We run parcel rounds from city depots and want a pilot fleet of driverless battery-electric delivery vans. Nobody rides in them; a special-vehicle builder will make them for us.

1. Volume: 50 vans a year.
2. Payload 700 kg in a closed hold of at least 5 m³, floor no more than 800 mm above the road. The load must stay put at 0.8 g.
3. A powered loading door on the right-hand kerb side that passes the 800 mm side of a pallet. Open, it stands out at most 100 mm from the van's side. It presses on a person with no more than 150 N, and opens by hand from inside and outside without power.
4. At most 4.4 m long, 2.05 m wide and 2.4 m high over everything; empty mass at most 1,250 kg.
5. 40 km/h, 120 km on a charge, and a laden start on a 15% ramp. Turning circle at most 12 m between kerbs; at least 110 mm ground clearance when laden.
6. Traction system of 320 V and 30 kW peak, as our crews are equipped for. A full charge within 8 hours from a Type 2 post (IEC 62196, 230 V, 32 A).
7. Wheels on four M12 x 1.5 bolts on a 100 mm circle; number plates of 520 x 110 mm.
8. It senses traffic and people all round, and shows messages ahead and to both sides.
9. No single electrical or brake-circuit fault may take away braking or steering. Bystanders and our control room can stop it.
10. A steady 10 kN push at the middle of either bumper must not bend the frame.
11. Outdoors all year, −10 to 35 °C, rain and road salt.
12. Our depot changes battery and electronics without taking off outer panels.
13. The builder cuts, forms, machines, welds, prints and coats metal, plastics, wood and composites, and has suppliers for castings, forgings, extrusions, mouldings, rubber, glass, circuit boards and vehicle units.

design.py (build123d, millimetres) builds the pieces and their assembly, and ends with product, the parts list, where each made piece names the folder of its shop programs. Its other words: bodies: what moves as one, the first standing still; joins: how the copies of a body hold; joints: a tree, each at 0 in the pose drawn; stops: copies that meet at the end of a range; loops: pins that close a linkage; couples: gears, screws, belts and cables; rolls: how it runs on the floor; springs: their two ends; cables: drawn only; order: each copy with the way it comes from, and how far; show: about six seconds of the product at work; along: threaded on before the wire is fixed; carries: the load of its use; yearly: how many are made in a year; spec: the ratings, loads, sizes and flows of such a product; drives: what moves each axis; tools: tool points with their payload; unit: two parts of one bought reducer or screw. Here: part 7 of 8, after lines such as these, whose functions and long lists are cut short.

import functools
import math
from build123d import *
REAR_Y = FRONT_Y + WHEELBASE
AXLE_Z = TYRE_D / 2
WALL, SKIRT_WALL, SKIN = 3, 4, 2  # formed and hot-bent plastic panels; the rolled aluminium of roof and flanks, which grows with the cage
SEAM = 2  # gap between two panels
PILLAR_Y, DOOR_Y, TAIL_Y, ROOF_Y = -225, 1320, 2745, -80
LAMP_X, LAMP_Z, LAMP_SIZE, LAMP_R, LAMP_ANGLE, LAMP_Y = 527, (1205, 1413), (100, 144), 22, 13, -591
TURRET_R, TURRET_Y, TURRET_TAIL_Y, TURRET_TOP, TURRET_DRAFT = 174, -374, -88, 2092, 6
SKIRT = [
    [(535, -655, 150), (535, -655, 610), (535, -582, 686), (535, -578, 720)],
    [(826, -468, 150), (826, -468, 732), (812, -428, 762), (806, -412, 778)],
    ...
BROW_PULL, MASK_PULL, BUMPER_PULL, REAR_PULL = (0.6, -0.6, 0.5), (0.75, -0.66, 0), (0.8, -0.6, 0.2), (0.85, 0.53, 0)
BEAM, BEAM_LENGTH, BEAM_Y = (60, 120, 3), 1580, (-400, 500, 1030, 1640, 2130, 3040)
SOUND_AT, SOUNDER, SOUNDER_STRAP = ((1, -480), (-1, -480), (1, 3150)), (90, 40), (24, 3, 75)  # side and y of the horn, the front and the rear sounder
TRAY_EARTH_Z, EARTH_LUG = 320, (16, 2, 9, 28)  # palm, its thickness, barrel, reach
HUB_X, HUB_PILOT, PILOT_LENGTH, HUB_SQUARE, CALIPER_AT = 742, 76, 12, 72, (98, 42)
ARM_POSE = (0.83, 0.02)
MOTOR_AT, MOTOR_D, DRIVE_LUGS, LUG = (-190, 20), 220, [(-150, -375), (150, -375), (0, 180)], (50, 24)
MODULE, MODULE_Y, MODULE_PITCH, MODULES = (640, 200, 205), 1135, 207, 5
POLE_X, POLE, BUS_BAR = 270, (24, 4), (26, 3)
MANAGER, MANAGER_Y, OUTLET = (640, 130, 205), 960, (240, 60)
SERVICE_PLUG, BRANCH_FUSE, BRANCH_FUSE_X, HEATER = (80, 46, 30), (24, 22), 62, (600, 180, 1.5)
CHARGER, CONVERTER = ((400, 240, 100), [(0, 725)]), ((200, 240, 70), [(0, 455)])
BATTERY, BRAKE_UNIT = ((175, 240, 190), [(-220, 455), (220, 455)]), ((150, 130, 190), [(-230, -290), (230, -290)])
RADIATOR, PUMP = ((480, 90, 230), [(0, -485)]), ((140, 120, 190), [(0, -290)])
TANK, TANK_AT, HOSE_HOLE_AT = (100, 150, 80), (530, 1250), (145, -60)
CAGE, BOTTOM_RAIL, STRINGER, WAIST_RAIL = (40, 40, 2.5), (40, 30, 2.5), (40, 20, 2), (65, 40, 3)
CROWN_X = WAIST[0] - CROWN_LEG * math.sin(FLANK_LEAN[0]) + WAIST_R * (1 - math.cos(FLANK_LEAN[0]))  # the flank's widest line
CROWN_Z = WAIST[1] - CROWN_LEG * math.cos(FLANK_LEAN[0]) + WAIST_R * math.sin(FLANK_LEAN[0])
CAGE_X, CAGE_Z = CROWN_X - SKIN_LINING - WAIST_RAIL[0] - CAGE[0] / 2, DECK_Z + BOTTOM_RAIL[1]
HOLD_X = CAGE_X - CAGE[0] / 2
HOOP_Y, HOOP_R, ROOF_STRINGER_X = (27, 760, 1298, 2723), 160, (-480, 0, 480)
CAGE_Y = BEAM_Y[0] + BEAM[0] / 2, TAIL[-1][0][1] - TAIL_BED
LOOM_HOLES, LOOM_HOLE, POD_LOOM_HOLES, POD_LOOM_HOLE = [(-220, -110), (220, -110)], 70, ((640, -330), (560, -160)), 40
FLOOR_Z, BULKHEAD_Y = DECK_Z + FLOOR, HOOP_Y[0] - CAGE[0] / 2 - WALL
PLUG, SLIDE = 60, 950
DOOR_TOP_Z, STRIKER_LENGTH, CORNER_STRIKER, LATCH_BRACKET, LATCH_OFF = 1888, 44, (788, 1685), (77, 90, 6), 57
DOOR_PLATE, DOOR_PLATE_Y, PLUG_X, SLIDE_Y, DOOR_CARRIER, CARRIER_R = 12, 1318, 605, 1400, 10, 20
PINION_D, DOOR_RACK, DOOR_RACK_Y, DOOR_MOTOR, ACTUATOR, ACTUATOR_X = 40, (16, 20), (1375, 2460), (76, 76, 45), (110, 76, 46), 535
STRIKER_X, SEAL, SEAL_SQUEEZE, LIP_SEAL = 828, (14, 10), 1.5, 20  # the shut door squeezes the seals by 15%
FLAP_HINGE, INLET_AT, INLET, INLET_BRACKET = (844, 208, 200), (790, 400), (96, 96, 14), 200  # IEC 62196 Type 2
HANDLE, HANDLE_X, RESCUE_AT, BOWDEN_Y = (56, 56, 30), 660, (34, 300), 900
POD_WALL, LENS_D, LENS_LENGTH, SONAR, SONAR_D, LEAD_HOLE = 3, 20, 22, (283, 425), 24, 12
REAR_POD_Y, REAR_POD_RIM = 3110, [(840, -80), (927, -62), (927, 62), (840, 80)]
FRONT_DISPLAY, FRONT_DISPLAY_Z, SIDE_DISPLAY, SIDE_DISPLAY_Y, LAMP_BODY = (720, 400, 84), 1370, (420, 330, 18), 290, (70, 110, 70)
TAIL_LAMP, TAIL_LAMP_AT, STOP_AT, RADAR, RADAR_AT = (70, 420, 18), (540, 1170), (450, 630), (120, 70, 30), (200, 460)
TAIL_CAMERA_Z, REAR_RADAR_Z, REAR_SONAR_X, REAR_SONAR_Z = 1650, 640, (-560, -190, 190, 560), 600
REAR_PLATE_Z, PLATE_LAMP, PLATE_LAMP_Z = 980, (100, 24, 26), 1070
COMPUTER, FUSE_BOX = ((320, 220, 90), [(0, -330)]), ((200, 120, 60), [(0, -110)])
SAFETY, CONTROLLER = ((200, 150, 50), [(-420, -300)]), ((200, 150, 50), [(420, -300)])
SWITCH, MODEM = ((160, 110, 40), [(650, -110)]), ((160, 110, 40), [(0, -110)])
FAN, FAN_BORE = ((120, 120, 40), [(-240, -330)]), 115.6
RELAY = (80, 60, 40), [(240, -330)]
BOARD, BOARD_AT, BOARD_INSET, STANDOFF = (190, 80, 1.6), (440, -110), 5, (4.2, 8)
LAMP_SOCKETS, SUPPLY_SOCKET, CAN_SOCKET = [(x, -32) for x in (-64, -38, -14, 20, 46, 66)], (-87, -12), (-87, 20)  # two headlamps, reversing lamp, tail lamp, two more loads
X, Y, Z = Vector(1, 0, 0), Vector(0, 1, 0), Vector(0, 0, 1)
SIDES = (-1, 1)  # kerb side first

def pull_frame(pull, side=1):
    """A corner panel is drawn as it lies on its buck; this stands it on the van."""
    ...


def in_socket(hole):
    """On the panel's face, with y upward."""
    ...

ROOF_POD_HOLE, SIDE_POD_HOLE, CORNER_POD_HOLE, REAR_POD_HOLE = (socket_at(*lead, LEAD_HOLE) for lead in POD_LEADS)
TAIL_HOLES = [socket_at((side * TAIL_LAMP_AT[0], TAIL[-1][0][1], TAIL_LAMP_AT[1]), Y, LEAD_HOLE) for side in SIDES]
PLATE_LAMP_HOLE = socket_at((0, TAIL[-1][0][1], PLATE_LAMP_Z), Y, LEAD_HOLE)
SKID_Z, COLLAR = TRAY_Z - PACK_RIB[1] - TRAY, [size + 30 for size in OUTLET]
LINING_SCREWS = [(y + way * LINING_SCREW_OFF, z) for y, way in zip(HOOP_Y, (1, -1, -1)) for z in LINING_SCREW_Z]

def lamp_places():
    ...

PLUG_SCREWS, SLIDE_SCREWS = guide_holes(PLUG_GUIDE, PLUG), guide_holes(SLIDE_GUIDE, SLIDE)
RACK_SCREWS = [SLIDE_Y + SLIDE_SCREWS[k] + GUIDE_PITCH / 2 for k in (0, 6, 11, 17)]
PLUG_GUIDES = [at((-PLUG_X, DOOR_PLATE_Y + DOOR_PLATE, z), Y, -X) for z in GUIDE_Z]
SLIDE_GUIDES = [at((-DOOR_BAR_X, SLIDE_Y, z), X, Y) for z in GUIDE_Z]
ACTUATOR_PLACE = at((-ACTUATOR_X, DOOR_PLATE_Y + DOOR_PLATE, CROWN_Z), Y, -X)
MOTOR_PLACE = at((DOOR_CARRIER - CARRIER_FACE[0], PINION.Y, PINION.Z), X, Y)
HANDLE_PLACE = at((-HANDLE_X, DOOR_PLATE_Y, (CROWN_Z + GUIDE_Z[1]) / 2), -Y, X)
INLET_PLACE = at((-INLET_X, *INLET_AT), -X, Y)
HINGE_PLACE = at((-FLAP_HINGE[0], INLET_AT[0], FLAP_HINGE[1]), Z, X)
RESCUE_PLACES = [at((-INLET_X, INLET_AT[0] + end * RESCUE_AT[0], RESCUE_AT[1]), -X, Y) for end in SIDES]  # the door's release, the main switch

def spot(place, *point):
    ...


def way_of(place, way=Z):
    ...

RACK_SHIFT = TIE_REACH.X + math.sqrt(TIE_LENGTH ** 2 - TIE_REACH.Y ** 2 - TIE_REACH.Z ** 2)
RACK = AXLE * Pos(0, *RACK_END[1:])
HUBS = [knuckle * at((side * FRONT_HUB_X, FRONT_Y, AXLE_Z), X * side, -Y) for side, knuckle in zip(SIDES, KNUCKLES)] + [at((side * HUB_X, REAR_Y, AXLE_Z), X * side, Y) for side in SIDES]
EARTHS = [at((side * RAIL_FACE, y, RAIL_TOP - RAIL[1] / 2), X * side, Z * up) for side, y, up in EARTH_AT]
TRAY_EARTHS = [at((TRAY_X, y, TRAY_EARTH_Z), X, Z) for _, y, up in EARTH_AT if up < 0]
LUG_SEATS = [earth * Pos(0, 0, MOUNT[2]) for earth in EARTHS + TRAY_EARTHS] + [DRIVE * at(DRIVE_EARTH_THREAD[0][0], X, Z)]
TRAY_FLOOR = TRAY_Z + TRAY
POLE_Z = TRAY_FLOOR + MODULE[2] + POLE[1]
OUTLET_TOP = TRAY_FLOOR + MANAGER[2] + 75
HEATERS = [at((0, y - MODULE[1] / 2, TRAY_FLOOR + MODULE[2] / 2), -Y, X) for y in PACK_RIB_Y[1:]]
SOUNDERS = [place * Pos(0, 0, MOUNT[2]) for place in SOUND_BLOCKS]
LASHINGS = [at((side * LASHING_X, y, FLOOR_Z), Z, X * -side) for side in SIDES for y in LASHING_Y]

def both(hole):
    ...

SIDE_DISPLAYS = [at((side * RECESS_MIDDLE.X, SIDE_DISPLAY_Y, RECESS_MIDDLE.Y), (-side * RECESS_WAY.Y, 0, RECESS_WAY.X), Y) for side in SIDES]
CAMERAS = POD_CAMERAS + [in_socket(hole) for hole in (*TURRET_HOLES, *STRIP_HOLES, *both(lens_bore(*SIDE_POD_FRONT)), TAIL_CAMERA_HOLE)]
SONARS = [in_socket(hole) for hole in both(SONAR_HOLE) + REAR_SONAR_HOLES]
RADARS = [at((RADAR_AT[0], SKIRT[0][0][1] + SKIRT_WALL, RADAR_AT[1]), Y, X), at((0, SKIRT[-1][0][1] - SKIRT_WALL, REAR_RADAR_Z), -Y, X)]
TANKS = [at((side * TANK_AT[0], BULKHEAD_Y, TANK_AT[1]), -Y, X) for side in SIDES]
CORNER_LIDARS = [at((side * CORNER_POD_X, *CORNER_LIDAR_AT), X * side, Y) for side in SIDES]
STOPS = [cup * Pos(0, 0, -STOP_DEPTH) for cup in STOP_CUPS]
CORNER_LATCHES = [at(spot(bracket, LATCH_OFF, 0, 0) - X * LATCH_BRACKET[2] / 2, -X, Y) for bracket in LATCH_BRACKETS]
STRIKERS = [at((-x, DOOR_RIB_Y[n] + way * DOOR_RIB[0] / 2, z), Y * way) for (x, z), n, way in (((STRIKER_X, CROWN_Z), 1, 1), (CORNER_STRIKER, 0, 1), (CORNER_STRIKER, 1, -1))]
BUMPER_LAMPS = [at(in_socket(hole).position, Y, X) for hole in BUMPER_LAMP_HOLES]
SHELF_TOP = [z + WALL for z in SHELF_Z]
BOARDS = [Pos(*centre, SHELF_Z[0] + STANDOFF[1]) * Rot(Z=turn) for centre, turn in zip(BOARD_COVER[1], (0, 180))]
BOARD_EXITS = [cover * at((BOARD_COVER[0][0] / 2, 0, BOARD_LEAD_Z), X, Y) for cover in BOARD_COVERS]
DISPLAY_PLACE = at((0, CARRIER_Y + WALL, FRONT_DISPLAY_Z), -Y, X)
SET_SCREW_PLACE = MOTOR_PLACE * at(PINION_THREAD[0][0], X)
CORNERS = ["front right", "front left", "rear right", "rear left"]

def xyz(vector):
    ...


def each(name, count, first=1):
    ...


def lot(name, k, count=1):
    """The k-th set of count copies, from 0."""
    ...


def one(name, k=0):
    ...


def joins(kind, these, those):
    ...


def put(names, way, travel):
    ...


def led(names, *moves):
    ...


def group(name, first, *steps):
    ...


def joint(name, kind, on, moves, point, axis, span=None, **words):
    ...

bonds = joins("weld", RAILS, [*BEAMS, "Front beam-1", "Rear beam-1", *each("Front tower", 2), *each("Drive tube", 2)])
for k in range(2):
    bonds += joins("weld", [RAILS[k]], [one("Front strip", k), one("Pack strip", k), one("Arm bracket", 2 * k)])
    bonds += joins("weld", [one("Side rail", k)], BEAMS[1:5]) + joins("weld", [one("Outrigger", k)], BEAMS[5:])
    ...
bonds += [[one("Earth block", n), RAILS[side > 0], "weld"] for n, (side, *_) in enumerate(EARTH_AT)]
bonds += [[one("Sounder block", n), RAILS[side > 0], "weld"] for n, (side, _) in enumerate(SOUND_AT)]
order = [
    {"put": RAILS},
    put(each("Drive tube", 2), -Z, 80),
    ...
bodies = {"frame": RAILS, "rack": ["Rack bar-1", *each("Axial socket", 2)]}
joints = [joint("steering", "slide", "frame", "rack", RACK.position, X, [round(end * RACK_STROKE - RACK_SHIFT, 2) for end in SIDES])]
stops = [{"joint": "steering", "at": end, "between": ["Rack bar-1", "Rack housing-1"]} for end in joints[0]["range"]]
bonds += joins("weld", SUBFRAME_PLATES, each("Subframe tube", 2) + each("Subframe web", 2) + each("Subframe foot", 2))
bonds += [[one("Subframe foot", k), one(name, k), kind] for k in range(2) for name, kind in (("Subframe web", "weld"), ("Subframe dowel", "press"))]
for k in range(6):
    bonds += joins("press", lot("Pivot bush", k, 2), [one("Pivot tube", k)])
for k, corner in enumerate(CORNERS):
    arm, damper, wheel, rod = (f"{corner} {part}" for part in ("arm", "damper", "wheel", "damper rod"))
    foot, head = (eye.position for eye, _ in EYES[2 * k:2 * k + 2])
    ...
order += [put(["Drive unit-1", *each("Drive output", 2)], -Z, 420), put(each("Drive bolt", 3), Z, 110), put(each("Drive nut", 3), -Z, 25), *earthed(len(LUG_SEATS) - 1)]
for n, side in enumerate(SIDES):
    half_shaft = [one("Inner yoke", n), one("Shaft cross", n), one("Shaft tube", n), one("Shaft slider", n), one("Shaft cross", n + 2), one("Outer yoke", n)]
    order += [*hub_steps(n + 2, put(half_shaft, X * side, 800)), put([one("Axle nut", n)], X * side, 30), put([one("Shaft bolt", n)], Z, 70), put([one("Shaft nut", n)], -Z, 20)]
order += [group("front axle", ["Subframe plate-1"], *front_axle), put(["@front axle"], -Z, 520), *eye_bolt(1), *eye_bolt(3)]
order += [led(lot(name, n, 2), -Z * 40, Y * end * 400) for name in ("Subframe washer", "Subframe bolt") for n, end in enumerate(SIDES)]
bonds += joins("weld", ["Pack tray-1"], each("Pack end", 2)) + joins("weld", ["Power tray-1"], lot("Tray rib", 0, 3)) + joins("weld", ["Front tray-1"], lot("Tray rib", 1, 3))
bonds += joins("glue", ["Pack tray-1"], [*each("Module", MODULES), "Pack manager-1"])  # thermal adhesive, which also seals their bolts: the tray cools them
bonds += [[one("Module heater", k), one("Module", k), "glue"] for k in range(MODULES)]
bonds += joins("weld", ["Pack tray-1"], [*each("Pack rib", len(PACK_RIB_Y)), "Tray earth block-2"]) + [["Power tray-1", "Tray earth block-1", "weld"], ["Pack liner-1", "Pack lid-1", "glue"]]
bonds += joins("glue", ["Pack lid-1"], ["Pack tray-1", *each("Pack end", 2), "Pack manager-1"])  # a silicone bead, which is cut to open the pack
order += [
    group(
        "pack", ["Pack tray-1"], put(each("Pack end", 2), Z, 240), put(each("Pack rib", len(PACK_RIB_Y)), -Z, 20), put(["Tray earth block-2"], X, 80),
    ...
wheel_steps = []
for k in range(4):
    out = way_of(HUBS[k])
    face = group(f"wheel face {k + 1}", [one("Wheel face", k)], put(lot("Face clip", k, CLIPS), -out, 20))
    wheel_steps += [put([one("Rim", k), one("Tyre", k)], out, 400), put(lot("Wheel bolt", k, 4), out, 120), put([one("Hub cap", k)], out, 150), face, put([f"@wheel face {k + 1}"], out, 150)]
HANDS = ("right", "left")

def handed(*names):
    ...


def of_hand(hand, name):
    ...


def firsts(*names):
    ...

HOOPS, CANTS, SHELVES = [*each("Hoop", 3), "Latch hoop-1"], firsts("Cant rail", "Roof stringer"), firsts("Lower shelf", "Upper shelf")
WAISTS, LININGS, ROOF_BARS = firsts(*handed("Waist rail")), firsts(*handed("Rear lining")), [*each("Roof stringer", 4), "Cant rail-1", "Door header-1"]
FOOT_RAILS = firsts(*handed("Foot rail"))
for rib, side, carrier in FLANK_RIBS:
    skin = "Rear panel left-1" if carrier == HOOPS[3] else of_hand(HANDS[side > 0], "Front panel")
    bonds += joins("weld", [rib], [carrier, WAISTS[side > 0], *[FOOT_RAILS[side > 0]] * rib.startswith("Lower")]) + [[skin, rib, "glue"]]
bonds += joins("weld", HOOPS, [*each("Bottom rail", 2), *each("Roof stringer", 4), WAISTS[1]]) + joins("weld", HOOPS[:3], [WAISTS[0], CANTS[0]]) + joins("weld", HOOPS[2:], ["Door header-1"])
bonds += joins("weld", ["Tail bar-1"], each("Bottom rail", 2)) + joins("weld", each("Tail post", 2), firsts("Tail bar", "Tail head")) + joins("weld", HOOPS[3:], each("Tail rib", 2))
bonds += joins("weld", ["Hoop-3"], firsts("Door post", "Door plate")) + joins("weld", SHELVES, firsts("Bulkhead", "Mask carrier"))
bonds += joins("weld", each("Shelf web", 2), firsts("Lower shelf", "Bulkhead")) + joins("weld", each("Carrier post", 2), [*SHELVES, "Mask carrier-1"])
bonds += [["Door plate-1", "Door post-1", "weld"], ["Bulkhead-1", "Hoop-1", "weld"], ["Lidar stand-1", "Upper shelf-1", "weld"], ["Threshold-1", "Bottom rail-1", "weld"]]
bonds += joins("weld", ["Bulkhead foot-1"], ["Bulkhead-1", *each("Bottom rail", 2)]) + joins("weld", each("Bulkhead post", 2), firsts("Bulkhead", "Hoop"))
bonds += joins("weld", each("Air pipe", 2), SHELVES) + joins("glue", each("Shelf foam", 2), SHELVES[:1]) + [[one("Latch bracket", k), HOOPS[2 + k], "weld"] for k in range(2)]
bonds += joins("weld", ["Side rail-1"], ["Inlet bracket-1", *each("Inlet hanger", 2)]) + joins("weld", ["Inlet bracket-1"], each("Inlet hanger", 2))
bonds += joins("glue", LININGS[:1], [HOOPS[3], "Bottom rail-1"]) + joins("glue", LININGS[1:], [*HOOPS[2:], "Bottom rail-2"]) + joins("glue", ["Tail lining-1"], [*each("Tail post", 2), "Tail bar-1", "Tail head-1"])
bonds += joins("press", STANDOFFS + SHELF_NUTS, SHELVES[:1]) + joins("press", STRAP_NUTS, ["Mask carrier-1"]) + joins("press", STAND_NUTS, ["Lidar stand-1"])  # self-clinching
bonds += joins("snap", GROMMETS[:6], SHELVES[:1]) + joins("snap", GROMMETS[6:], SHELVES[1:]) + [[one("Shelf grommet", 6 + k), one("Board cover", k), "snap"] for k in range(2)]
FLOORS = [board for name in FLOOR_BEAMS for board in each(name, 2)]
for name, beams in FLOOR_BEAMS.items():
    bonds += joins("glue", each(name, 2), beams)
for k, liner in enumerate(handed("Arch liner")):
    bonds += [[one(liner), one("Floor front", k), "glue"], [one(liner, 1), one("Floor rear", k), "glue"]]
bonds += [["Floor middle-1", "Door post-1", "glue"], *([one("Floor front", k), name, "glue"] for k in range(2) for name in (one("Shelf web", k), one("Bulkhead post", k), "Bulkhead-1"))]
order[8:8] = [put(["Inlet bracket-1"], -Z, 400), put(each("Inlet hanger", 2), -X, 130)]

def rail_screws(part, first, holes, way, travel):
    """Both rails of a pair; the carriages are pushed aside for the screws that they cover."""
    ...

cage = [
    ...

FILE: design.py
    *(put(lot("Lining screw", k, len(LINING_SCREWS)), X * -side, 30) for k, side in enumerate(SIDES)),
    put(["Door latch-1", *each("Corner latch", 2)], -X, 80),
    put(each("Latch screw", 2) + each("Corner latch screw", 4), X, 60),
    put(["Inside handle-1"], -Y, 60),
    put(each("Handle screw", 2), Y, 30),
    put([*each("Plug guide", 2), *each("Plug carriage", 2), "Plug actuator-1", "Actuator rod-1"], Y, 100),
    *rail_screws("Plug", 1, PLUG_SCREWS, Y, -X * PLUG),
    put(each("Actuator screw", 2), -Y, 70),

    group(
        "door carrier", ["Door carrier-1"], put(firsts("Door motor", "Door motor shaft"), X, 70), put(each("Carrier screw", 2, 2), -X, 25),
        put(["Door pinion-1"], -X, 40), put(["Pinion screw-1"], way_of(SET_SCREW_PLACE), 20),
    ),
    put(["@door carrier"], Y, 100),
    put(each("Carriage washer", 8), Y, 20),
    put([*each("Carriage screw", 8), "Carrier screw-1"], Y, 25),
]
order += [put(FLOORS, Z, 30), put(each("Lashing eye", len(LASHINGS)), Z, 20), put(each("Lashing bolt", len(LASHINGS)), Z, 50), put(["Service lid-1"], Z, 20), put(each("Service screw", 4), Z, 20)]
order += [group("cage", each("Bottom rail", 2), *cage), put(["@cage"], Z, 80)]
order += [led(lot(name, k, 4), Z * 130, X * side * 200) for name in ("Cage washer", "Cage bolt") for k, side in enumerate(SIDES)]
order += [*(put(each(f"Arch liner {hand}", 2), X * side, 300) for hand, side in zip(HANDS, SIDES)), put(each("Liner screw", 4), -Y, 20), *wheel_steps]

# ---------------------------------------------------------------- door and charging flap
DOOR_FRAME, RIBS = firsts("Door bar lower", "Door bar upper", "Door head", "Door top", "Door foot"), each("Door rib", 2)
DOOR_APRON = [*each("Door stub", 2), "Door sill-1"]
SLIDE_FIRST, DOOR_RACK_SCREWS = 2 * len(PLUG_SCREWS) + 1, each("Door rack screw", len(RACK_SCREWS))
bodies |= {
    "door carrier": [*firsts("Door carrier", "Actuator rod", "Door motor"), *each("Plug carriage", 2), *each("Slide carriage", 2), *each("Carriage screw", 16), *each("Carriage washer", 16), *each("Carrier screw", 3)],
    "door": [*firsts("Door skin", "Door rack"), *each("Striker", 3), *each("Striker nut", 3), *DOOR_FRAME, *RIBS, *DOOR_APRON, *each("Slide guide", 2), *each("Guide screw", 2 * len(SLIDE_SCREWS), SLIDE_FIRST), *DOOR_RACK_SCREWS],
    "door pinion": firsts("Door motor shaft", "Door pinion", "Pinion screw"),
    "flap": firsts("Charge flap", "Flap tab", "Hinge flap"),
}
bonds += joins("weld", RIBS, DOOR_FRAME) + joins("weld", DOOR_APRON[:2], firsts("Door foot", "Door sill"))
bonds += joins("glue", ["Door skin-1"], [*RIBS, *DOOR_FRAME[2:], *DOOR_APRON]) + joins("glue", ["Charge flap-1"], firsts("Flap tab", "Hinge flap"))
bonds += [["Rear seal-1", "Tail rib-1", "glue"], ["Head seal-1", "Door header-1", "glue"], *joins("glue", ["Sill seal-1"], firsts("Bottom rail", "Threshold"))]
joints += [
    joint("door plug", "slide", "frame", "door carrier", PLUG_GUIDES[0].position, -X, [0, PLUG]),
    joint("door slide", "slide", "door carrier", "door", SLIDE_GUIDES[0].position, -Y, [0, SLIDE], after={"door plug": PLUG}),
    joint("door pinion", "hinge", "door carrier", "door pinion", MOTOR_PLACE.position, X),
    joint("charging flap", "hinge", "frame", "flap", HINGE_PLACE.position, -Y, [0, 90], holds_by=firsts("Hinge leaf", "Hinge flap")),
]
stops += [{"joint": name, "at": end, "between": firsts(f"{part} guide", f"{part} carriage")} for name, part, travel in (("door plug", "Plug", PLUG), ("door slide", "Slide", SLIDE)) for end in (0, travel)]
stops += [{"joint": "charging flap", "at": 0, "between": firsts("Charge flap", "Upper sill tape")}, {"joint": "charging flap", "at": 90, "between": firsts("Hinge flap", "Hinge leaf")}]
order += [
    put(["Hatch-1"], Y, 300),
    put(each("Hatch screw", 6), Y, 20),
    put(firsts("Sill seal", "Head seal"), -X, 150),
    put(firsts("Front seal", "Rear seal"), -X, 150),
    group(
        "door", DOOR_FRAME, put(RIBS[:1], -Y, 20), put(RIBS[1:], Y, 20), put(DOOR_APRON[:2], -Z, 20), put(DOOR_APRON[2:], -Z, 20), put(["Door rack-1"], X, 40), put(DOOR_RACK_SCREWS, -Z, 60),
        put([*each("Slide guide", 2), *each("Slide carriage", 2)], X, 40), *rail_screws("Slide", SLIDE_FIRST, SLIDE_SCREWS, X, Y * PLUG),
        *(put([one(name, n)], way_of(place) * end, 30) for n, place in enumerate(STRIKERS) for name, end in (("Striker", 1), ("Striker nut", -1))), put(["Door skin-1"], -X, 150),
    ),
    put(["@door"], -X, 200),
    put(each("Carriage washer", 8, 9), X, 250),
    put(each("Carriage screw", 8, 9), X, 250),
]

# ---------------------------------------------------------------- panels, bonded on
# cameras and parking sensors are set by their flanges in a hard adhesive, then calibrated; tail lamps and side displays sit on a soft one
REAR_SONARS = each("Parking sensor", len(REAR_SONAR_X), 3)
MASK_TRIMS = firsts("Lower mask trim", "Upper mask trim")
bonds += joins("glue", MASK_TRIMS, firsts("Mask centre", *handed("Mask corner")))
bonds += joins("glue", ["Roof-1"], [*ROOF_BARS, "Roof seam-1"]) + joins("glue", ["Front panel right-1"], ["Front seal-1"])
bonds += joins("glue", ["Rear panel left-1"], [WAISTS[1], CANTS[1], FOOT_RAILS[1], "Flank seam-1"]) + [["Flank seam-1", "Front panel left-1", "glue"]]
bonds += joins("glue", each("Tail rib", 2), firsts("Roof", "Tail seam")) + [["Tail tape-1", "Tail head-1", "glue"]]
bonds += joins("glue", ["Tail middle-1"], [*firsts("Tail tape", "Rear plate carrier", "Plate lamp"), *each("Tail bead", 2), "Camera-14"])
BUMPER_LIGHTS = [*each("Reversing lamp", 2), "Fog lamp-1", *each("Reflector", 2)]
bonds += joins("glue", each("Front tape", 2), firsts("Front beam", "Bumper middle", *handed("Bumper corner"))) + joins("glue", each("Rear tape", 2), firsts("Rear beam", "Rear bumper", *handed("Rear corner")))
bonds += joins("glue", ["Rear bumper-1"], ["Radar-2", *each("Stop cup", 2), *REAR_SONARS, *BUMPER_LIGHTS, *lot("Bumper stud", 1, 3)]) + [["Turret pane-1", "Turret-1", "glue"]]
bonds += joins("glue", ["Chin-1"], [*firsts("Lower shelf", "Mask centre"), *each("Stop cup", 2, 3)]) + joins("glue", ["Scoop-1"], firsts("Lidar stand", "Scoop back", "Turret")) + joins("glue", ["Turret-1"], each("Camera", 3, 7))
bonds += joins("glue", ["Bumper middle-1"], [*firsts("Bumper strip", "Valance", "Radar"), *each("Camera", 2, 10), *lot("Bumper stud", 0, 3)]) + [["Plate carrier-1", "Valance-1", "glue"], ["Strip head-1", "Bumper strip-1", "glue"]]
order += [
    put(["Roof-1"], Z, 160),
    put(["Roof seam-1"], Z, 20),
    put(["Tail seam-1"], Y, 20),
    put(each("Tail bead", 2), Y, 560),
    put(["Tail tape-1", *each("Post tape", 2), *each("Rear tape", 2)], Y, 20),
    put(each("Front tape", 2), -Y, 200),
    *(put([of_hand(hand, "Brow")], way_of(pull_frame(BROW_PULL, side)), 300) for hand, side in zip(HANDS, SIDES)),
    put(["Scoop-1"], Z, 220),
    put(["Scoop back-1"], Z, 200),
    group("chin", ["Chin-1"], *(put([one(name, n)], way_of(STOPS[n]) * end, travel) for name, end, travel in (("Stop cup", -1, 60), ("Stop button", 1, 100), ("Stop nut", -1, 60)) for n in (2, 3))),
    put(["@chin"], -Y, 450),
    put(firsts(*handed("Mask seal")), -Y, 60),
    group("bumper", ["Bumper middle-1"], put(["Bumper strip-1"], -Y, 100), put(firsts("Valance", "Radar") + lot("Bumper stud", 0, 3), Y, 300), put(firsts("Plate carrier", "Strip head"), -Y, 100), put(each("Camera", 2, 10), -Y, 40)),
    put(["@bumper"], -Y, 260),
    *(put(lot(name, 0, 3), Y, 20) for name in ("Bumper washer", "Bumper nut")),
    put(["Tail middle-1"], Y, 560),
    put(firsts(*handed("Tail corner")), Y, 560),
    put([*each("Tail lamp", 2), "Camera-14", "Rear plate carrier-1", "Plate lamp-1"], Y, 30),
    put(["Rear panel left-1"], X, 150),
]
for k, (hand, side) in enumerate(zip(HANDS, SIDES)):
    out, piece = X * side, functools.partial(of_hand, hand)
    foot, head, glass, rear_pod = piece("Pillar foot"), one("Pillar head", k), one("Pillar glass", k), one("Rear pod", k)
    bonds += joins("glue", [piece("Front panel")], [WAISTS[k], CANTS[k], FOOT_RAILS[k], piece("Glazing")]) + joins("glue", [glass], [foot, head]) + [[piece("Glazing trim"), piece("Glazing"), "glue"]]
    bonds += joins("glue", [piece("Brow")], [SHELVES[1], "Mask centre-1", "Centre light-1", "Light cap-1", piece("Mask corner"), piece("Roof cap")])
    bonds += joins("glue", [piece("Roof cap")], ["Scoop-1", piece("Roof pod")]) + joins("glue", [piece("Mask corner")], ["Chin-1", *map(piece, ("Side pod", "Mask seal", "Lower bezel", "Upper bezel"))])
    bonds += joins("glue", [piece("Side pod")], [one("Camera", k + 2), one("Camera", k + 11)]) + [[piece("Mask seal"), "Mask centre-1", "glue"], [piece("Roof cap"), "Roof seam-1", "glue"]]
    bonds += joins("glue", [piece("Corner pod")], ["Chin-1", one("Corner lidar", k)]) + [[piece("Bumper corner"), one("Parking sensor", k), "glue"]]
    bonds += joins("glue", [one("Upper sill tape", k)], [one("Side rail", k), *map(piece, ("Sill front", "Sill middle", "Sill rear"))])
    bonds += joins("glue", [one("Lower sill tape", k)], [one("Sill rail", k), *map(piece, ("Sill middle", "Sill rear"))])
    bonds += joins("glue", [piece("Tail corner")], [one("Post tape", k), one("Tail bead", k), one("Tail lamp", k)]) + [[one(a, k), one(b, k), "glue"] for a, b in (("Post tape", "Tail post"), ("Tail bead", "Tail rib"))]
    bonds += joins("glue", [piece("Rear corner")], [one("Corner tape", k), rear_pod]) + [[one("Corner tape", k), one("Outrigger", k), "glue"]]
    bonds += [[a, b, "glue"] for a, b in ((foot, WAISTS[k]), (foot, FOOT_RAILS[k]), (head, CANTS[k]), (one("Side display", k), piece("Glazing")), (one("Camera", k), piece("Roof pod")), (one("Camera", k + 4), rear_pod))]
    order += [
        put([piece("Front panel"), foot, head], out, 150),
        group(f"glazing {hand}", [piece("Glazing")], put([one("Side display", k)], -out, 60)),
        put([f"@glazing {hand}"], out, 120),
        put([glass], out, 100),
        put([piece("Glazing trim")], out, 60),
        put([piece("Roof cap")], Z, 200),
        put([piece("Mask corner")], way_of(pull_frame(MASK_PULL, side)), 250),
        put([piece("Lower bezel"), piece("Upper bezel")], (side * math.tan(math.radians(LAMP_ANGLE)), -1, 0), 60),
        put([piece("Roof pod")], Z, 120),
        put([piece("Side pod")], out, 60),
        put([piece("Corner pod")], Vector(side, -1, 0), 120),
        put([one("Corner lidar", k)], out, 20),
        put([one(name, k) for name in ("Upper sill tape", "Lower sill tape", "Corner tape")], out, 20),
        put([piece("Bumper corner")], Vector(side, -0.6, 0), 300),
        put([one("Parking sensor", k)], way_of(SONARS[k]), 40),
        put([piece("Sill front"), piece("Sill middle"), piece("Sill rear")], out, 150),
        put([piece("Rear corner")], way_of(pull_frame(REAR_PULL, side)), 250),
        put([rear_pod], out, 30),
        *(put([one("Camera", n)], way_of(CAMERAS[n]), 40) for n in (k, k + 2, k + 4, k + 11)),
    ]
order += [
    put(["Flank seam-1"], X, 20),
    put(firsts("Mask centre", "Centre light", "Light cap"), -Y, 100),
    put(MASK_TRIMS, -Y, 450),
    group("turret", ["Turret-1"], *(put([one("Camera", n)], way_of(CAMERAS[n]), 40) for n in range(6, 9)), put(["Turret pane-1"], -Y, 100)),
    put(["@turret"], Z, 220),
    group("rear bumper", ["Rear bumper-1"], put([*each("Stop cup", 2), "Radar-2", *lot("Bumper stud", 1, 3)], -Y, 60), put(each("Stop button", 2) + REAR_SONARS + BUMPER_LIGHTS, Y, 100), put(each("Stop nut", 2), -Y, 60)),
    put(["@rear bumper"], Y, 100),
    *(put(lot(name, 1, 3), -Y, 20) for name in ("Bumper washer", "Bumper nut")),
]
order += [
    put(firsts("Charging inlet", "Outside release", "Main switch"), -X, 200),
    group("flap", ["Charge flap-1"], put(["Flap tab-1"], -X, 40), put(firsts("Hinge leaf", "Hinge flap"), X, 60)),
    put(["@flap"], -X, 120),
    put(each("Inlet screw", 4) + each("Rescue screw", 4), X, 60),
    led(each("Inlet screw", 2, 5), Z * 30, -Y * 200),
]


# ---------------------------------------------------------------- cables, pipes and hoses
ORANGE, BLACK, RED, BLUE, GREEN_YELLOW = "#e8761c plastic", "black rubber", "red plastic", "#2d5fa8 plastic", "#9ccc2a plastic"


def cable(d, finish, *points, ends=()):
    """Runs straight from point to point on the frame, with bends of four diameters; ends: what follows on moving bodies."""
    points = [Vector(p) for p in points]
    ways = [(b - a).normalized() for a, b in zip(points, points[1:])]
    through = [["frame", xyz(points[0]), xyz(ways[0])]]
    for corner, before, after in zip(points[1:], ways, ways[1:]):
        leg = max(4 * d * math.tan(math.radians(before.get_angle(after)) / 2), 2)
        through += [["frame", xyz(corner - before * leg), xyz(before)], ["frame", xyz(corner + after * leg), xyz(after)]]
    through += [["frame", xyz(points[-1]), xyz(ways[-1])], *([body, xyz(point), xyz(Vector(way).normalized())] for body, point, way in ends)]
    return {"d": d, "finish": finish, "through": through}


def lid(item, floor, x=0, y=0, k=0):
    """A point on top of a unit."""
    return Vector(item[1][k][0] + x, item[1][k][1] + y, floor + item[0][2])


def level(point, z):
    return Vector(point.X, point.Y, z)


def over(start, end, z):
    return start, level(start, z), level(end, z), end


def down(start, side, x, y, z):
    """From a unit on the shelf, through the loom hole and the floor, to between the rails."""
    hole = Vector(LOOM_HOLES[side > 0]) + Vector(x, y, z)
    return *over(start, hole, LOOM_Z),


def behind(place, depth, run=30):
    """Comes in along a sensor's axis."""
    return spot(place, 0, 0, -depth - run), spot(place, 0, 0, -depth)


def through_hole(hole, inside=40, outside=12):
    return behind(in_socket(hole), -outside, inside + outside)


def fuse(x, y=0):
    return lid(FUSE_BOX, SHELF_TOP[0], x, y)


def control(x, y=0):
    return lid(CONTROLLER, SHELF_TOP[0], x - 80, y + 40)


def safe(x, y=0):
    return lid(SAFETY, SHELF_TOP[0], x + 80, y + 40)


def hub(x, y=0):
    return lid(SWITCH, SHELF_TOP[0], x, y)


def board_lead(k, socket):
    """From a socket of a body board out through its cover's grommet."""
    plug, aside = spot(BOARDS[k], *socket, BOARD[2] + 12), 3 * [*LAMP_SOCKETS[::-1], SUPPLY_SOCKET, CAN_SOCKET].index(socket) - 11
    inside, outside = (spot(BOARD_EXITS[k], aside, 0, run) for run in (-14, 34))
    return plug, level(plug, inside.Z), inside, outside


def lamp_lead(k, n, z):
    *lead, outside = board_lead(k, LAMP_SOCKETS[n])
    return *lead, outside, level(outside, z)


def tail_lead(k, n, x, y):
    """From a body board along the rail to the tail."""
    *lead, outside = board_lead(k, LAMP_SOCKETS[n])
    return *lead, *to_tail(outside, SIDES[k], SIDES[k] * x, y)


def to_bumper_lamp(n):
    """Under the cage's tail bar."""
    lamp = BUMPER_LAMPS[n].position
    return (lamp.X, REAR_DUCT_Y, 650), (lamp.X, 3282, 650), (lamp.X, 3282, lamp.Z), lamp


def to_sounder(n):
    """Over the rail, and down to its plug."""
    side, y = SOUND_AT[n]
    plug = spot(SOUNDERS[n], SOUNDER_STRAP[2] - SOUNDER[0] / 2, 0, 35)
    return (side * 310, y, OVER_RAIL_Z), level(plug, OVER_RAIL_Z), plug


def heater_lead(k):
    """From the manager's collar, under the lid."""
    end, y = spot(HEATERS[k], 160 + 12 * k, HEATER[1] / 2, HEATER[2]), MANAGER_Y + 30 - 8 * k
    return cable(3, ORANGE, (COLLAR[0] / 2, y, LINK_Z), (end.X, y, LINK_Z), level(end, LINK_Z), end)


def lug_end(n):
    return spot(LUG_SEATS[n], EARTH_LUG[3], 0, EARTH_LUG[2] / 2)


def earth(n):
    """From an earth lug up over the rail."""
    return lug_end(n), level(lug_end(n), OVER_RAIL_Z)


def from_sill(start, x, z):
    """From behind the charging flap over the rail, and down to z inside it."""
    return start, *((u, start.Y, w) for u, w in ((x, start.Z), (x, OVER_RAIL_Z), (-300, OVER_RAIL_Z), (-300, z)))


def to_tail(start, side, x, y):
    return *down(start, side, x, y, 540), (side * 300, 100, 540), (side * 300, REAR_DUCT_Y, 540), (side * 300, REAR_DUCT_Y, 600)


def up_tail(x, z):
    """Round the cage's tail bar, and up behind the lining."""
    return [(x, y, height) for y, height in ((REAR_DUCT_Y, 600), (3282, 600), (3282, 740), (3238, 770), (3238, z))]


def tank_hose(k, port, aside, z):
    """From under a tank, through shelf and floor."""
    hole = Vector(SIDES[k] * HOSE_HOLE_AT[0] + aside, HOSE_HOLE_AT[1], z)
    return over(spot(TANKS[k], port, -TANK[1] / 2, TANK[2] / 2), hole, 1100)


def bowden(x):
    """From under the inside handle to below the door plate."""
    start = spot(HANDLE_PLACE, x, -HANDLE[1] / 2, HANDLE[2] / 2)
    return start, level(start, CAVITY_Z)


LOOM_Z, DUCT_Z, OVER_RAIL_Z, OUTLET_Z = 1050, 525, 610, TRAY_FLOOR + MANAGER[2] + 55
OUTLET_FRONT = MANAGER_Y - OUTLET[1] / 2
INVERTER = Vector(90, REAR_Y + MOTOR_AT[0], AXLE_Z + MOTOR_AT[1] + MOTOR_D / 2 + 95)
RACK_MOTOR = spot(RACK, 95, 15, 143)
FRONT_DUCT_Y, REAR_DUCT_Y, CAVITY_X, CAVITY_Z = BEAM_Y[0] - 80, CAGE_Y[1] - 110, HOLD_X + CAGE[0] + 14, 925
ON_CHARGER, ON_CONVERTER, ON_PUMP, ON_BRAKE = (functools.partial(lid, item, TRAY_FLOOR) for item in (CHARGER, CONVERTER, PUMP, BRAKE_UNIT))
ON_RELAY = functools.partial(lid, RELAY, SHELF_TOP[0])

# Each lead is one cable with all its cores; its plugs and its clips, one every 300 mm, aren't drawn
# Supply rails:
#   320 V from five modules in series, fused at 150 A behind its contactors: inverter 100 A peak (2 x 25 mm2). The thin branches have fuses of their own in the
#     manager: charger 21 A (4 mm2, fused at 32 A), converter 7 A (2.5 mm2, at 10 A), module heaters 3 A (0.75 mm2, at 5 A). In frost the manager runs the
#     heaters, from the charger or the cells, and lets no charge in below 5 C; their 1 kW warms the pack by about 14 K an hour.
#   230 V 32 A from the inlet to the charger, with earth and pilot. The inlet's proximity contact goes to the safety controller: a plug stops the van from driving.
#     The inlet's earth and each battery's minus have a bolt of their own on the frame; straps bond drive unit, pack and charger's tray to it.
#   12 V branches A (right) and B (left), each from the converter (80 A) and a battery. Each battery feeds one winding of the steering rack (50 A, fused
#     at 60), one brake unit (35 A, at 40) and the safety controller (1 A, at 5) on leads of their own, with no relay or switch between.
#   The rest goes through the fuse box (at 80 A a branch). Each branch feeds the vehicle controller and the body board of its side (8 A, at 15);
#     A also computer (17 A) and displays (12 A); B the switch with its sensors (7 A), modem, pump and fans (16 A), sounders (3 A) and the door (10 A).
#   The main switch behind the charging flap opens the pack's interlock and two inputs of the safety controller. On that, or on a broken lead, the controller
#     stops the van and sets the parking brakes; only then does it unlatch the fuse box's main relays and send rack and brake units to sleep.
#   A brake unit that hears no orders for 0.1 s stops the van and parks it. If it loses its supply, its valve falls open and its accumulator
#     brakes its axle: 0.2 g laden from each. The parking actuators lock themselves.
# Drivers and inputs: the traction motor and its resolver are wired to the inverter inside the drive unit, the steering motor and its two
#   sensors to the rack's own controller; both take their orders by CAN, and so does the charger. The vehicle controller's three bridges run door
#   motor, plug actuator and latches, and it reads their switches and the parking sensors. It holds both door drives to 100 N until the last 4 mm,
#   and reverses them on the rear seal's sensor. The brake units read the wheel speeds and work the parking actuators.
#   Each side has a body board, which feeds every lamp function (and the horn) through a resettable fuse and a high-side switch, and measures the current; no lead is
#   live when its lamp is off. The sounders take their orders from the vehicle controller, the rear one when it reverses. Lidars, cameras, radars and side displays hang on the Ethernet switch.
#   The four stop buttons go to the safety controller, which takes the inverter's torque off, applies the brakes, opens the pack's contactors and
#   drops the relay that feeds the door's bridges; steering stays powered until the van stands.
# Without power either handle frees latches, actuator and motor by Bowden cable, and the door is moved by hand.
LAST_MODULE_Y, LINK_Z = MODULE_Y + (MODULES - 1) * MODULE_PITCH, POLE_Z + 6
cables = [
    cable(10, ORANGE, (POLE_X, MANAGER_Y, LINK_Z), (POLE_X, MODULE_Y, LINK_Z)),
    cable(10, ORANGE, (-POLE_X, MANAGER_Y, LINK_Z), (60 - POLE_X, MANAGER_Y + 60, LINK_Z), (60 - POLE_X, LAST_MODULE_Y - 60, LINK_Z), (-POLE_X, LAST_MODULE_Y, LINK_Z)),
    cable(18, ORANGE, (60, OUTLET_FRONT + OUTLET[1], OUTLET_Z), (60, 1150, OUTLET_Z), (60, 1400, DUCT_Z), (60, 2200, DUCT_Z), (60, 2290, 620), level(INVERTER - X * 30, 620), INVERTER - X * 30),
    cable(12, ORANGE, (-60, OUTLET_FRONT, OUTLET_Z), level(ON_CHARGER(-60, 60), OUTLET_Z), ON_CHARGER(-60, 60)),
    cable(10, ORANGE, (0, OUTLET_FRONT, OUTLET_Z), level(ON_CONVERTER(0, 70), OUTLET_Z), ON_CONVERTER(0, 70)),
    cable(14, ORANGE, spot(INLET_PLACE, 0, 0, -45), (-560, *INLET_AT), (-560, INLET_AT[0], 610), level(ON_CHARGER(-150, 65), 610), ON_CHARGER(-150, 65)),
    cable(6, BLACK, *down(control(0), 1, -18, 14, DUCT_Z), (190, 2200, DUCT_Z), (190, 2300, 570), level(INVERTER + X * 100, 570), INVERTER + X * 100),
    cable(6, BLACK, *down(safe(0), -1, 18, 14, DUCT_Z), (-190, 2200, DUCT_Z), (-30, 2300, 570), level(INVERTER - X * 120, 570), INVERTER - X * 120),
    cable(6, BLACK, *down(safe(-12), -1, 24, 0, DUCT_Z + 10), (-90, MANAGER_Y, DUCT_Z + 10), (-90, MANAGER_Y, OUTLET_TOP)),
    cable(6, BLACK, *down(control(12), 1, -24, 0, DUCT_Z + 10), (90, MANAGER_Y, DUCT_Z + 10), (90, MANAGER_Y, OUTLET_TOP)),
    cable(6, BLACK, *over(fuse(70, -40), lid(PUMP, TRAY_FLOOR, 50, 30), 1000)[:2], (202, -124, 1000), (202, -124, 460), level(lid(PUMP, TRAY_FLOOR, 50, 30), 460), lid(PUMP, TRAY_FLOOR, 50, 30)),
    cable(6, BLACK, *down(fuse(85, -40), 1, -8, -24, 480), level(lid(RADIATOR, TRAY_FLOOR, 150), 480), lid(RADIATOR, TRAY_FLOOR, 150)),
    cable(8, RED, *over(fuse(0, -40), lid(COMPUTER, SHELF_TOP[0], 0, 80), LOOM_Z)),
    cable(4, BLACK, *over(safe(0, -30), fuse(-30, -40), LOOM_Z)),  # works the main relays
    cable(8, RED, *over(fuse(30, -40), control(0, -30), LOOM_Z)),
    cable(3, RED, *over(fuse(-85, -40), lid(FAN, SHELF_TOP[0], 50, 50), 1000)),
    cable(5, RED, *over(fuse(30, 40), hub(-65, 40), LOOM_Z + 20)),
    cable(6, RED, *over(fuse(45, -40), ON_RELAY(-25), 1020)),
    cable(6, RED, *over(ON_RELAY(25), control(-10, -80), 1000)),
    cable(4, BLACK, *over(safe(10, -80), ON_RELAY(0, 20), 1030)),
    cable(5, BLUE, *over(lid(COMPUTER, SHELF_TOP[0], 120, 80), hub(-65, -40), LOOM_Z + 20)),
    cable(5, BLUE, *over(lid(COMPUTER, SHELF_TOP[0], 120, -20), control(0, -60), LOOM_Z)),
    cable(5, BLUE, *over(lid(COMPUTER, SHELF_TOP[0], -120, -20), safe(0, -60), LOOM_Z)),
    cable(5, BLUE, hub(60, -40), level(hub(60, -40), 1600), (60, -260, 1660), (60, -260, 1800), level(lid(MODEM, SHELF_TOP[1]), 1800), lid(MODEM, SHELF_TOP[1])),
    cable(8, BLACK, fuse(0, 0), level(fuse(0, 0), FRONT_DISPLAY_Z), DISPLAY_PLACE.position),
    cable(5, BLUE, lid(COMPUTER, SHELF_TOP[0], 60), level(lid(COMPUTER, SHELF_TOP[0], 60), FRONT_DISPLAY_Z), spot(DISPLAY_PLACE, 60, 0, 0)),
    cable(3, BLACK, *lamp_lead(0, 4, 1100), (0, -430, 1600), (0, -430, 1780), (0, -599.6, 1780)),
    cable(3, BLACK, *tail_lead(0, 5, 14, 22), *up_tail(-100, PLATE_LAMP_Z - 100), (0, 3238, PLATE_LAMP_Z), in_socket(PLATE_LAMP_HOLE).position),
    cable(3, BLACK, *tail_lead(1, 4, 14, 22), *to_bumper_lamp(2)),
    cable(4, BLACK, *board_lead(1, LAMP_SOCKETS[5])[:-1], *down(board_lead(1, LAMP_SOCKETS[5])[-1], 1, 26, -4, 520), (310, FRONT_DUCT_Y, 520), *to_sounder(0)),
    cable(4, BLACK, *down(control(110, -30), -1, -26, -4, 520), (-310, FRONT_DUCT_Y, 520), *to_sounder(1)),
    cable(4, BLACK, *to_tail(control(110, -50), 1, -12, 22)[:-1], *to_sounder(2)),
    *(heater_lead(k) for k in range(MODULES)),
    cable(6, BLUE, hub(-40), level(hub(-40), 1100), (0, TURRET_Y - 90, 1640), (0, TURRET_Y - 90, 1925), (0, TURRET_Y - 30, 1925)),
    *(cable(3, BLUE, hub(-30 + 8 * n), level(hub(-30 + 8 * n), 1100), (x, TURRET_Y - 96, 1640), (x, TURRET_Y - 96, 1910), *behind(CAMERAS[6 + n], LENS_LENGTH, 25)) for n, x in enumerate((-9, 9))),
    cable(3, BLUE, hub(-10), level(hub(-10), 1100), (0, TURRET_Y - 100, 1640), (0, TURRET_Y - 100, 1910), *behind(CAMERAS[8], LENS_LENGTH, 25)),
    *(cable(3, BLUE, *down(hub(10 * n, 20), 1, 8 * n, -24, 500), (60, FRONT_DUCT_Y, 500), *behind(CAMERAS[9 + n], LENS_LENGTH)) for n in range(2)),
    cable(4, BLUE, *down(hub(20, 20), 1, 16, -18, 490), (RADAR_AT[0], FRONT_DUCT_Y, 490), (RADAR_AT[0], -570, RADAR_AT[1]), (RADAR_AT[0], SKIRT[0][0][1] + SKIRT_WALL + RADAR[2], RADAR_AT[1])),
    cable(20, BLACK, lid(PUMP, TRAY_FLOOR, -45), level(lid(PUMP, TRAY_FLOOR, -45), 490), level(ON_CHARGER(-110, -60), 490), ON_CHARGER(-110, -60)),
    cable(20, BLACK, ON_CHARGER(150), level(ON_CHARGER(150), 530), (150, 2190, 530), (150, 2290, 630), level(INVERTER + X * 60 + Y * 50, 630), INVERTER + X * 60 + Y * 50),
    cable(20, BLACK, INVERTER - X * 90 + Y * 50, level(INVERTER - X * 90 + Y * 50, 630), (-130, 2290, 630), (-130, 2190, 530), level(lid(RADIATOR, TRAY_FLOOR, -130), 530), lid(RADIATOR, TRAY_FLOOR, -130)),
    cable(16, BLACK, *over(lid(RADIATOR, TRAY_FLOOR, 40), lid(PUMP, TRAY_FLOOR, 40, -35), 510)),
    cable(16, BLACK, *tank_hose(1, 0, -6, 460), level(ON_PUMP(0, 40), 460), ON_PUMP(0, 40)),
    cable(8, BLACK, *tank_hose(1, 30, 9, 545), (175, 100, 545), (175, 2190, 545), (175, 2290, 650), level(INVERTER + Vector(20, 80), 650), INVERTER + Vector(20, 80)),  # bleeds the loop's highest point
    *(cable(8, BLACK, *tank_hose(0, 20 * side, 7 * side, 465), level(ON_BRAKE(0, 48, k), 465), ON_BRAKE(0, 48, k)) for k, side in enumerate(SIDES)),
    cable(6, BLACK, *down(safe(-24), -1, -4, -24, 505), level(ON_CHARGER(-190, -90), 505), ON_CHARGER(-190, -90)),
    cable(4, BLACK, *from_sill(spot(INLET_PLACE, 16, 0, -45), -620, 515), *reversed(down(safe(-36), -1, 6, -24, 515))),
    cable(4, BLACK, *from_sill(RESCUE_PLACES[1].position, -640, 520), *reversed(down(safe(-48), -1, 10, -18, 520))),

    cable(4, BLACK, *from_sill(RESCUE_PLACES[1].position, -650, 520)[:-1], (-110, MANAGER_Y, OVER_RAIL_Z), (-110, MANAGER_Y, OUTLET_TOP)),
    cable(9, GREEN_YELLOW, *over(lug_end(3), lug_end(len(LUG_SEATS) - 1), OVER_RAIL_Z)),
    *(cable(6, GREEN_YELLOW, *over(lug_end(4 + n), lug_end(len(EARTHS) + n), 390)) for n in range(len(TRAY_EARTHS))),
    cable(3, BLUE, *to_tail(hub(0, 40), 1, 4, 24), *up_tail(120, TAIL_CAMERA_Z - 150), *behind(CAMERAS[13], LENS_LENGTH, 16)),
    cable(4, BLUE, *to_tail(hub(10, 40), 1, -4, 24), (0, REAR_DUCT_Y, REAR_RADAR_Z), spot(RADARS[1], 0, 0, RADAR[2])),
    *(cable(3, BLACK, *to_tail(control(90 + 8 * n), SIDES[x > 0], 4 * n - 6, 20), (x, REAR_DUCT_Y, REAR_SONAR_Z), spot(SONARS[2 + n], 0, 0, -LENS_LENGTH)) for n, x in enumerate(REAR_SONAR_X)),
]
DOOR_DUCT = [(-CAVITY_X + 100, -60, 1000), (-CAVITY_X, -60, CAVITY_Z), (-CAVITY_X, DOOR_PLATE_Y + 15, CAVITY_Z)]
LATCH_DUCT = [(3 - HOLD_X, 1360, FLOOR_Z + 3), (3 - HOLD_X, 2600, FLOOR_Z + 3), (3 - HOLD_X, 2640, 730), (5 - CAVITY_X, 2690, 780), (5 - CAVITY_X, HOOP_Y[3], 840), (5 - CAVITY_X, HOOP_Y[3], CROWN_Z - 42)]
RELEASE = RESCUE_PLACES[0].position
cables += [
    cable(6, BLACK, control(30), level(control(30), 1020), (-300, -30, 1020), *DOOR_DUCT, (-700, DOOR_PLATE_Y + 15, CAVITY_Z), (-580, 1440, CAVITY_Z), (-580, 1440, CROWN_Z - 25), spot(ACTUATOR_PLACE, 35, -25, ACTUATOR[2])),
    cable(6, BLACK, control(42), level(control(42), 1030), (-300, -20, 1030), *DOOR_DUCT, (-700, DOOR_PLATE_Y + 15, CAVITY_Z), (-700, 1500, CAVITY_Z), ends=[("door carrier", spot(MOTOR_PLACE, 220, -60, 50), Z), ("door carrier", spot(MOTOR_PLACE, 140, 0, 25), -Y)]),
    cable(5, BLACK, control(54), level(control(54), 1040), (-300, -10, 1040), *DOOR_DUCT, (3 - HOLD_X, DOOR_PLATE_Y + 15, CAVITY_Z - 40), *LATCH_DUCT),
    cable(5, "steel", RELEASE, RELEASE + X * 70, (RELEASE.X + 70, BOWDEN_Y, 600), (-CAGE_X, BOWDEN_Y, 600), (-CAGE_X, BOWDEN_Y, CAVITY_Z), (-CAVITY_X, BOWDEN_Y + 100, CAVITY_Z), DOOR_DUCT[-1], (-700, DOOR_PLATE_Y + 15, CAVITY_Z), *reversed(bowden(-15))),
    cable(5, "steel", *bowden(-5), *(Vector(point) + X * 6 for point in LATCH_DUCT)),
    cable(5, "steel", *bowden(5), (-690, 1500, CAVITY_Z), ends=[("door carrier", spot(MOTOR_PLACE, 226, -60, 60), Z), ("door carrier", spot(MOTOR_PLACE, 140, 10, 25), -Y)]),
    cable(5, "steel", *bowden(15), (-560, 1440, CAVITY_Z), (-560, 1440, CROWN_Z - 25), spot(ACTUATOR_PLACE, 25, -25, ACTUATOR[2])),
    cable(3, BLACK, (-CAVITY_X - 10, HOOP_Y[3], CROWN_Z - 42), (-CAVITY_X - 10, HOOP_Y[3], CROWN_Z - 90), (SKIN + SEAL[1] - SEAL_SQUEEZE - CROWN_X, TAIL_Y - SEAM - SEAL[0] / 2, CROWN_Z - 110)),
    cable(6, GREEN_YELLOW, spot(INLET_PLACE, -16, 0, -45), (-600, INLET_AT[0] - 16, INLET_AT[1]), (-600, INLET_AT[0] - 16, 610), *reversed(earth(2))),
]
CORNER_DUCTS = [[(-700, 1345, CAVITY_Z), (-700, 1260, CAVITY_Z), (-720, 1260, 1400)], [(3 - HOLD_X, DOOR_PLATE_Y + 15, CAVITY_Z - 40), *LATCH_DUCT[:2], (3 - HOLD_X, 2660, 730), (3 - HOLD_X, 2712, 820), (3 - HOLD_X, 2712, 1560)]]
for k, (place, duct) in enumerate(zip(CORNER_LATCHES, CORNER_DUCTS)):  # each corner latch has a lead and a Bowden cable
    start, back = control(18 - 12 * k, -20), spot(place, 0, 0, -LATCH_BRACKET[2] - 30)
    cables += [
        cable(5, BLACK, start, level(start, 1045), (-300, -40, 1045), *DOOR_DUCT, *duct, back - Y * 3, place.position - Y * 3),
        cable(5, "steel", *bowden(22 - 44 * k), *(Vector(point) + X * 6 for point in duct[1:]), back + Y * 3, place.position + Y * 3),
    ]
for k, side in enumerate(SIDES):
    battery, brake = (functools.partial(lid, item, TRAY_FLOOR, k=k) for item in (BATTERY, BRAKE_UNIT))
    (*supply, supply_end), (*bus, bus_end) = board_lead(k, SUPPLY_SOCKET), board_lead(k, CAN_SOCKET)
    roof_hole, side_hole, corner_hole, rear_hole = (both(hole)[k] for hole in (ROOF_POD_HOLE, SIDE_POD_HOLE, CORNER_POD_HOLE, REAR_POD_HOLE))
    cables += [
        cable(10, RED, *over(ON_CONVERTER(side * 60, -70), battery(0, -70), 440)),
        cable(9, BLACK, *earth(k), level(battery(0, 105), 610), battery(0, 105)),
        cable(12, RED, *down(fuse(side * 70, 0), side, 0, 0, 470), level(battery(0, -100), 470), battery(0, -100)),
        cable(10, RED, *over(battery(side * -50, -100), RACK_MOTOR + X * side * 12, 490)),
        cable(10, RED, *over(battery(side * 50, -100), brake(0, 20), 450)),
        cable(5, RED, *down(safe(-60 - 10 * k, -30), side, 0, 16, 480), level(battery(side * 25, -100), 480), battery(side * 25, -100)),
        cable(6, RED, *supply, *over(supply_end, fuse(side * 50, 40), LOOM_Z + 20)),
        cable(4, BLUE, *bus, *over(bus_end, (safe, control)[k](side * 60, 20), 1000)),
        cable(3, BLACK, *tail_lead(k, 2, 24, 10), *to_bumper_lamp(k)),
        cable(5, BLUE, *down((safe, control)[k](side * 24, 20), side, side * 12, 10, 505), level(RACK_MOTOR + X * side * 20 - X * 70, 505), RACK_MOTOR + X * side * 20 - X * 70 - Z * 4),
        cable(5, BLUE, *down(safe(-36 - 10 * k, 20), side, side * 14, -8, 440), level(brake(side * 30, 20), 440), brake(side * 30, 20)),
        cable(4, BLACK, *to_tail(safe(-100 - 10 * k), side, side * 24, 4), (side * STOP_AT[0], REAR_DUCT_Y, STOP_AT[1]), spot(STOPS[k], 0, 0, -44)),
        cable(4, BLACK, *down(safe(-100 - 10 * k, -30), side, 1, -29, 815), *behind(STOPS[k + 2], 44)),
        cable(4, BLACK, *tail_lead(k, 3, 20, 16), *up_tail(side * TAIL_LAMP_AT[0], TAIL_LAMP_AT[1]), in_socket(TAIL_HOLES[k]).position),
        cable(3, BLUE, *to_tail(hub(30 + 8 * k, 20), side, side * 10, 24), (side * 700, REAR_DUCT_Y, 600), (side * 700, REAR_POD_Y, rear_hole[0].Z), spot(CAMERAS[k + 4], 0, 0, -LENS_LENGTH)),
        cable(3, BLACK, *down(control(70 + 8 * k), side, side * 22, -12, 500), (side * 300, FRONT_DUCT_Y, 500), (side * 300, FRONT_DUCT_Y, 590), (side * 560, FRONT_DUCT_Y, 590), (side * 600, FRONT_DUCT_Y + 20, SONAR[1]), *behind(SONARS[k], LENS_LENGTH)),
        cable(3, BLUE, hub(46 + 8 * k, 20), level(hub(46 + 8 * k, 20), 1120), (side * 560, -160, 1600), (side * 560, -160, 1800), *through_hole(roof_hole), *behind(CAMERAS[k], LENS_LENGTH, 14)),
        cable(3, BLUE, hub(46 + 8 * k, 0), level(hub(46 + 8 * k, 0), 1120), (side * 690, -150, 1400), through_hole(side_hole)[0], spot(CAMERAS[k + 2], 0, 0, -LENS_LENGTH - 30), spot(CAMERAS[k + 2], 0, 0, -LENS_LENGTH)),
        cable(3, BLUE, hub(62 + 8 * k, 0), level(hub(62 + 8 * k, 0), 1120), (side * 690, -150, 1400), through_hole(side_hole)[0], *behind(CAMERAS[k + 11], LENS_LENGTH, 21)),
        cable(3, BLUE, hub(46 + 8 * k, -20), level(hub(46 + 8 * k, -20), 1080), (side * 640, -330, 1080), (side * 640, -330, 845), *through_hole(corner_hole, outside=18), *behind(CORNER_LIDARS[k], 0, 22)),
        *(cable(4, BLACK, *lamp_lead(k, n, 1100), *behind(lamp_places()[2 * k + n], 12, 60)) for n in range(2)),
    ]
    for d, finish, start, z, along in ((6, BLACK, fuse(side * 15, 20), 1005, 0), (5, BLUE, hub(-20 - 10 * k, 40), 1020, 20)):  # a side display's supply, and its data
        x, y = side * (HOLD_X + 14), SIDE_DISPLAY_Y + along
        plug = [spot(SIDE_DISPLAYS[k], along, side * (SIDE_DISPLAY[1] / 2 + run), SIDE_DISPLAY[2] / 2) for run in (30, 0)]
        cables += [cable(d, finish, start, level(start, z), (side * CAVITY_X, -40, z), (side * CAVITY_X, 120, z), (x, 200, z), (x, y, z + 40), (x, y, 1140), *plug)]
# Each brake hose, with the lead that is clipped along it, arches from its pipe's upturned end to a banjo on the caliper: it keeps slack at full lock, bump and rebound
PIPE_END, PIPE_END_ANGLE, BANJO_ANGLE = 30, 60, 45
HOSE_CRESTS = [(510, -150, 460), (510, -150, 492), (520, 2815, 455), (520, 2815, 455)]
for n, side in enumerate(SIDES * 2):  # brake pipes, each with a hose to its caliper; the leads for wheel speed and parking brake. One unit brakes the front wheels, the other the rear ones
    for rise in (0, 12):
        outlet, start, z = ON_BRAKE(side * 30, BRAKE_UNIT[0][1] / 2) - Z * (35 - rise), ON_BRAKE(side * 25 - 30, -20 - rise, 1), 515 + rise
        front_run = [outlet, outlet + Y * 35, (side * (385 - rise), outlet.Y + 35, outlet.Z)]
        rear_run = [start, level(start, z + 30), (start.X, -210, z + 30), *((side * 320, y, height) for y, height in ((-210, z + 30), (-100, z), (2870 + rise, z), (2870 + rise, 380))), (side * 380, 2870 + rise, 380)]
        body, run = ("knuckle", front_run) if n < 2 else ("arm", rear_run)
        way, (x, y, top) = Vector(side, 0, math.tan(math.radians(PIPE_END_ANGLE))).normalized(), HOSE_CRESTS[n]
        joint_at, port = Vector(run[-1]) + way * PIPE_END, spot(HUBS[n], CALIPER_AT[0] + 4, 0, -36) + Z * 1.5 * rise
        crest = "frame", Vector(side * x, y, top + rise), level(port - joint_at, 0)
        arch = [crest, (f"{CORNERS[n]} {body}", port, way_of(HUBS[n]) - Z * math.tan(math.radians(BANJO_ANGLE)))]
        cables += [cable(4, BLACK, *run, joint_at, ends=arch)] if rise else [cable(4.75, "steel", *run, joint_at), cable(10, BLACK, joint_at, joint_at + way * 10, ends=arch)]


def steer(rack, *lifts):
    """The rack from its middle; the arms give way as the inclined kingpins press the wheels down."""
    return {"steering": round(rack - RACK_SHIFT, 2)} | {f"{corner} suspension": round(lift - pose, 2) for corner, lift, pose in zip(CORNERS, lifts, ARM_POSE)}
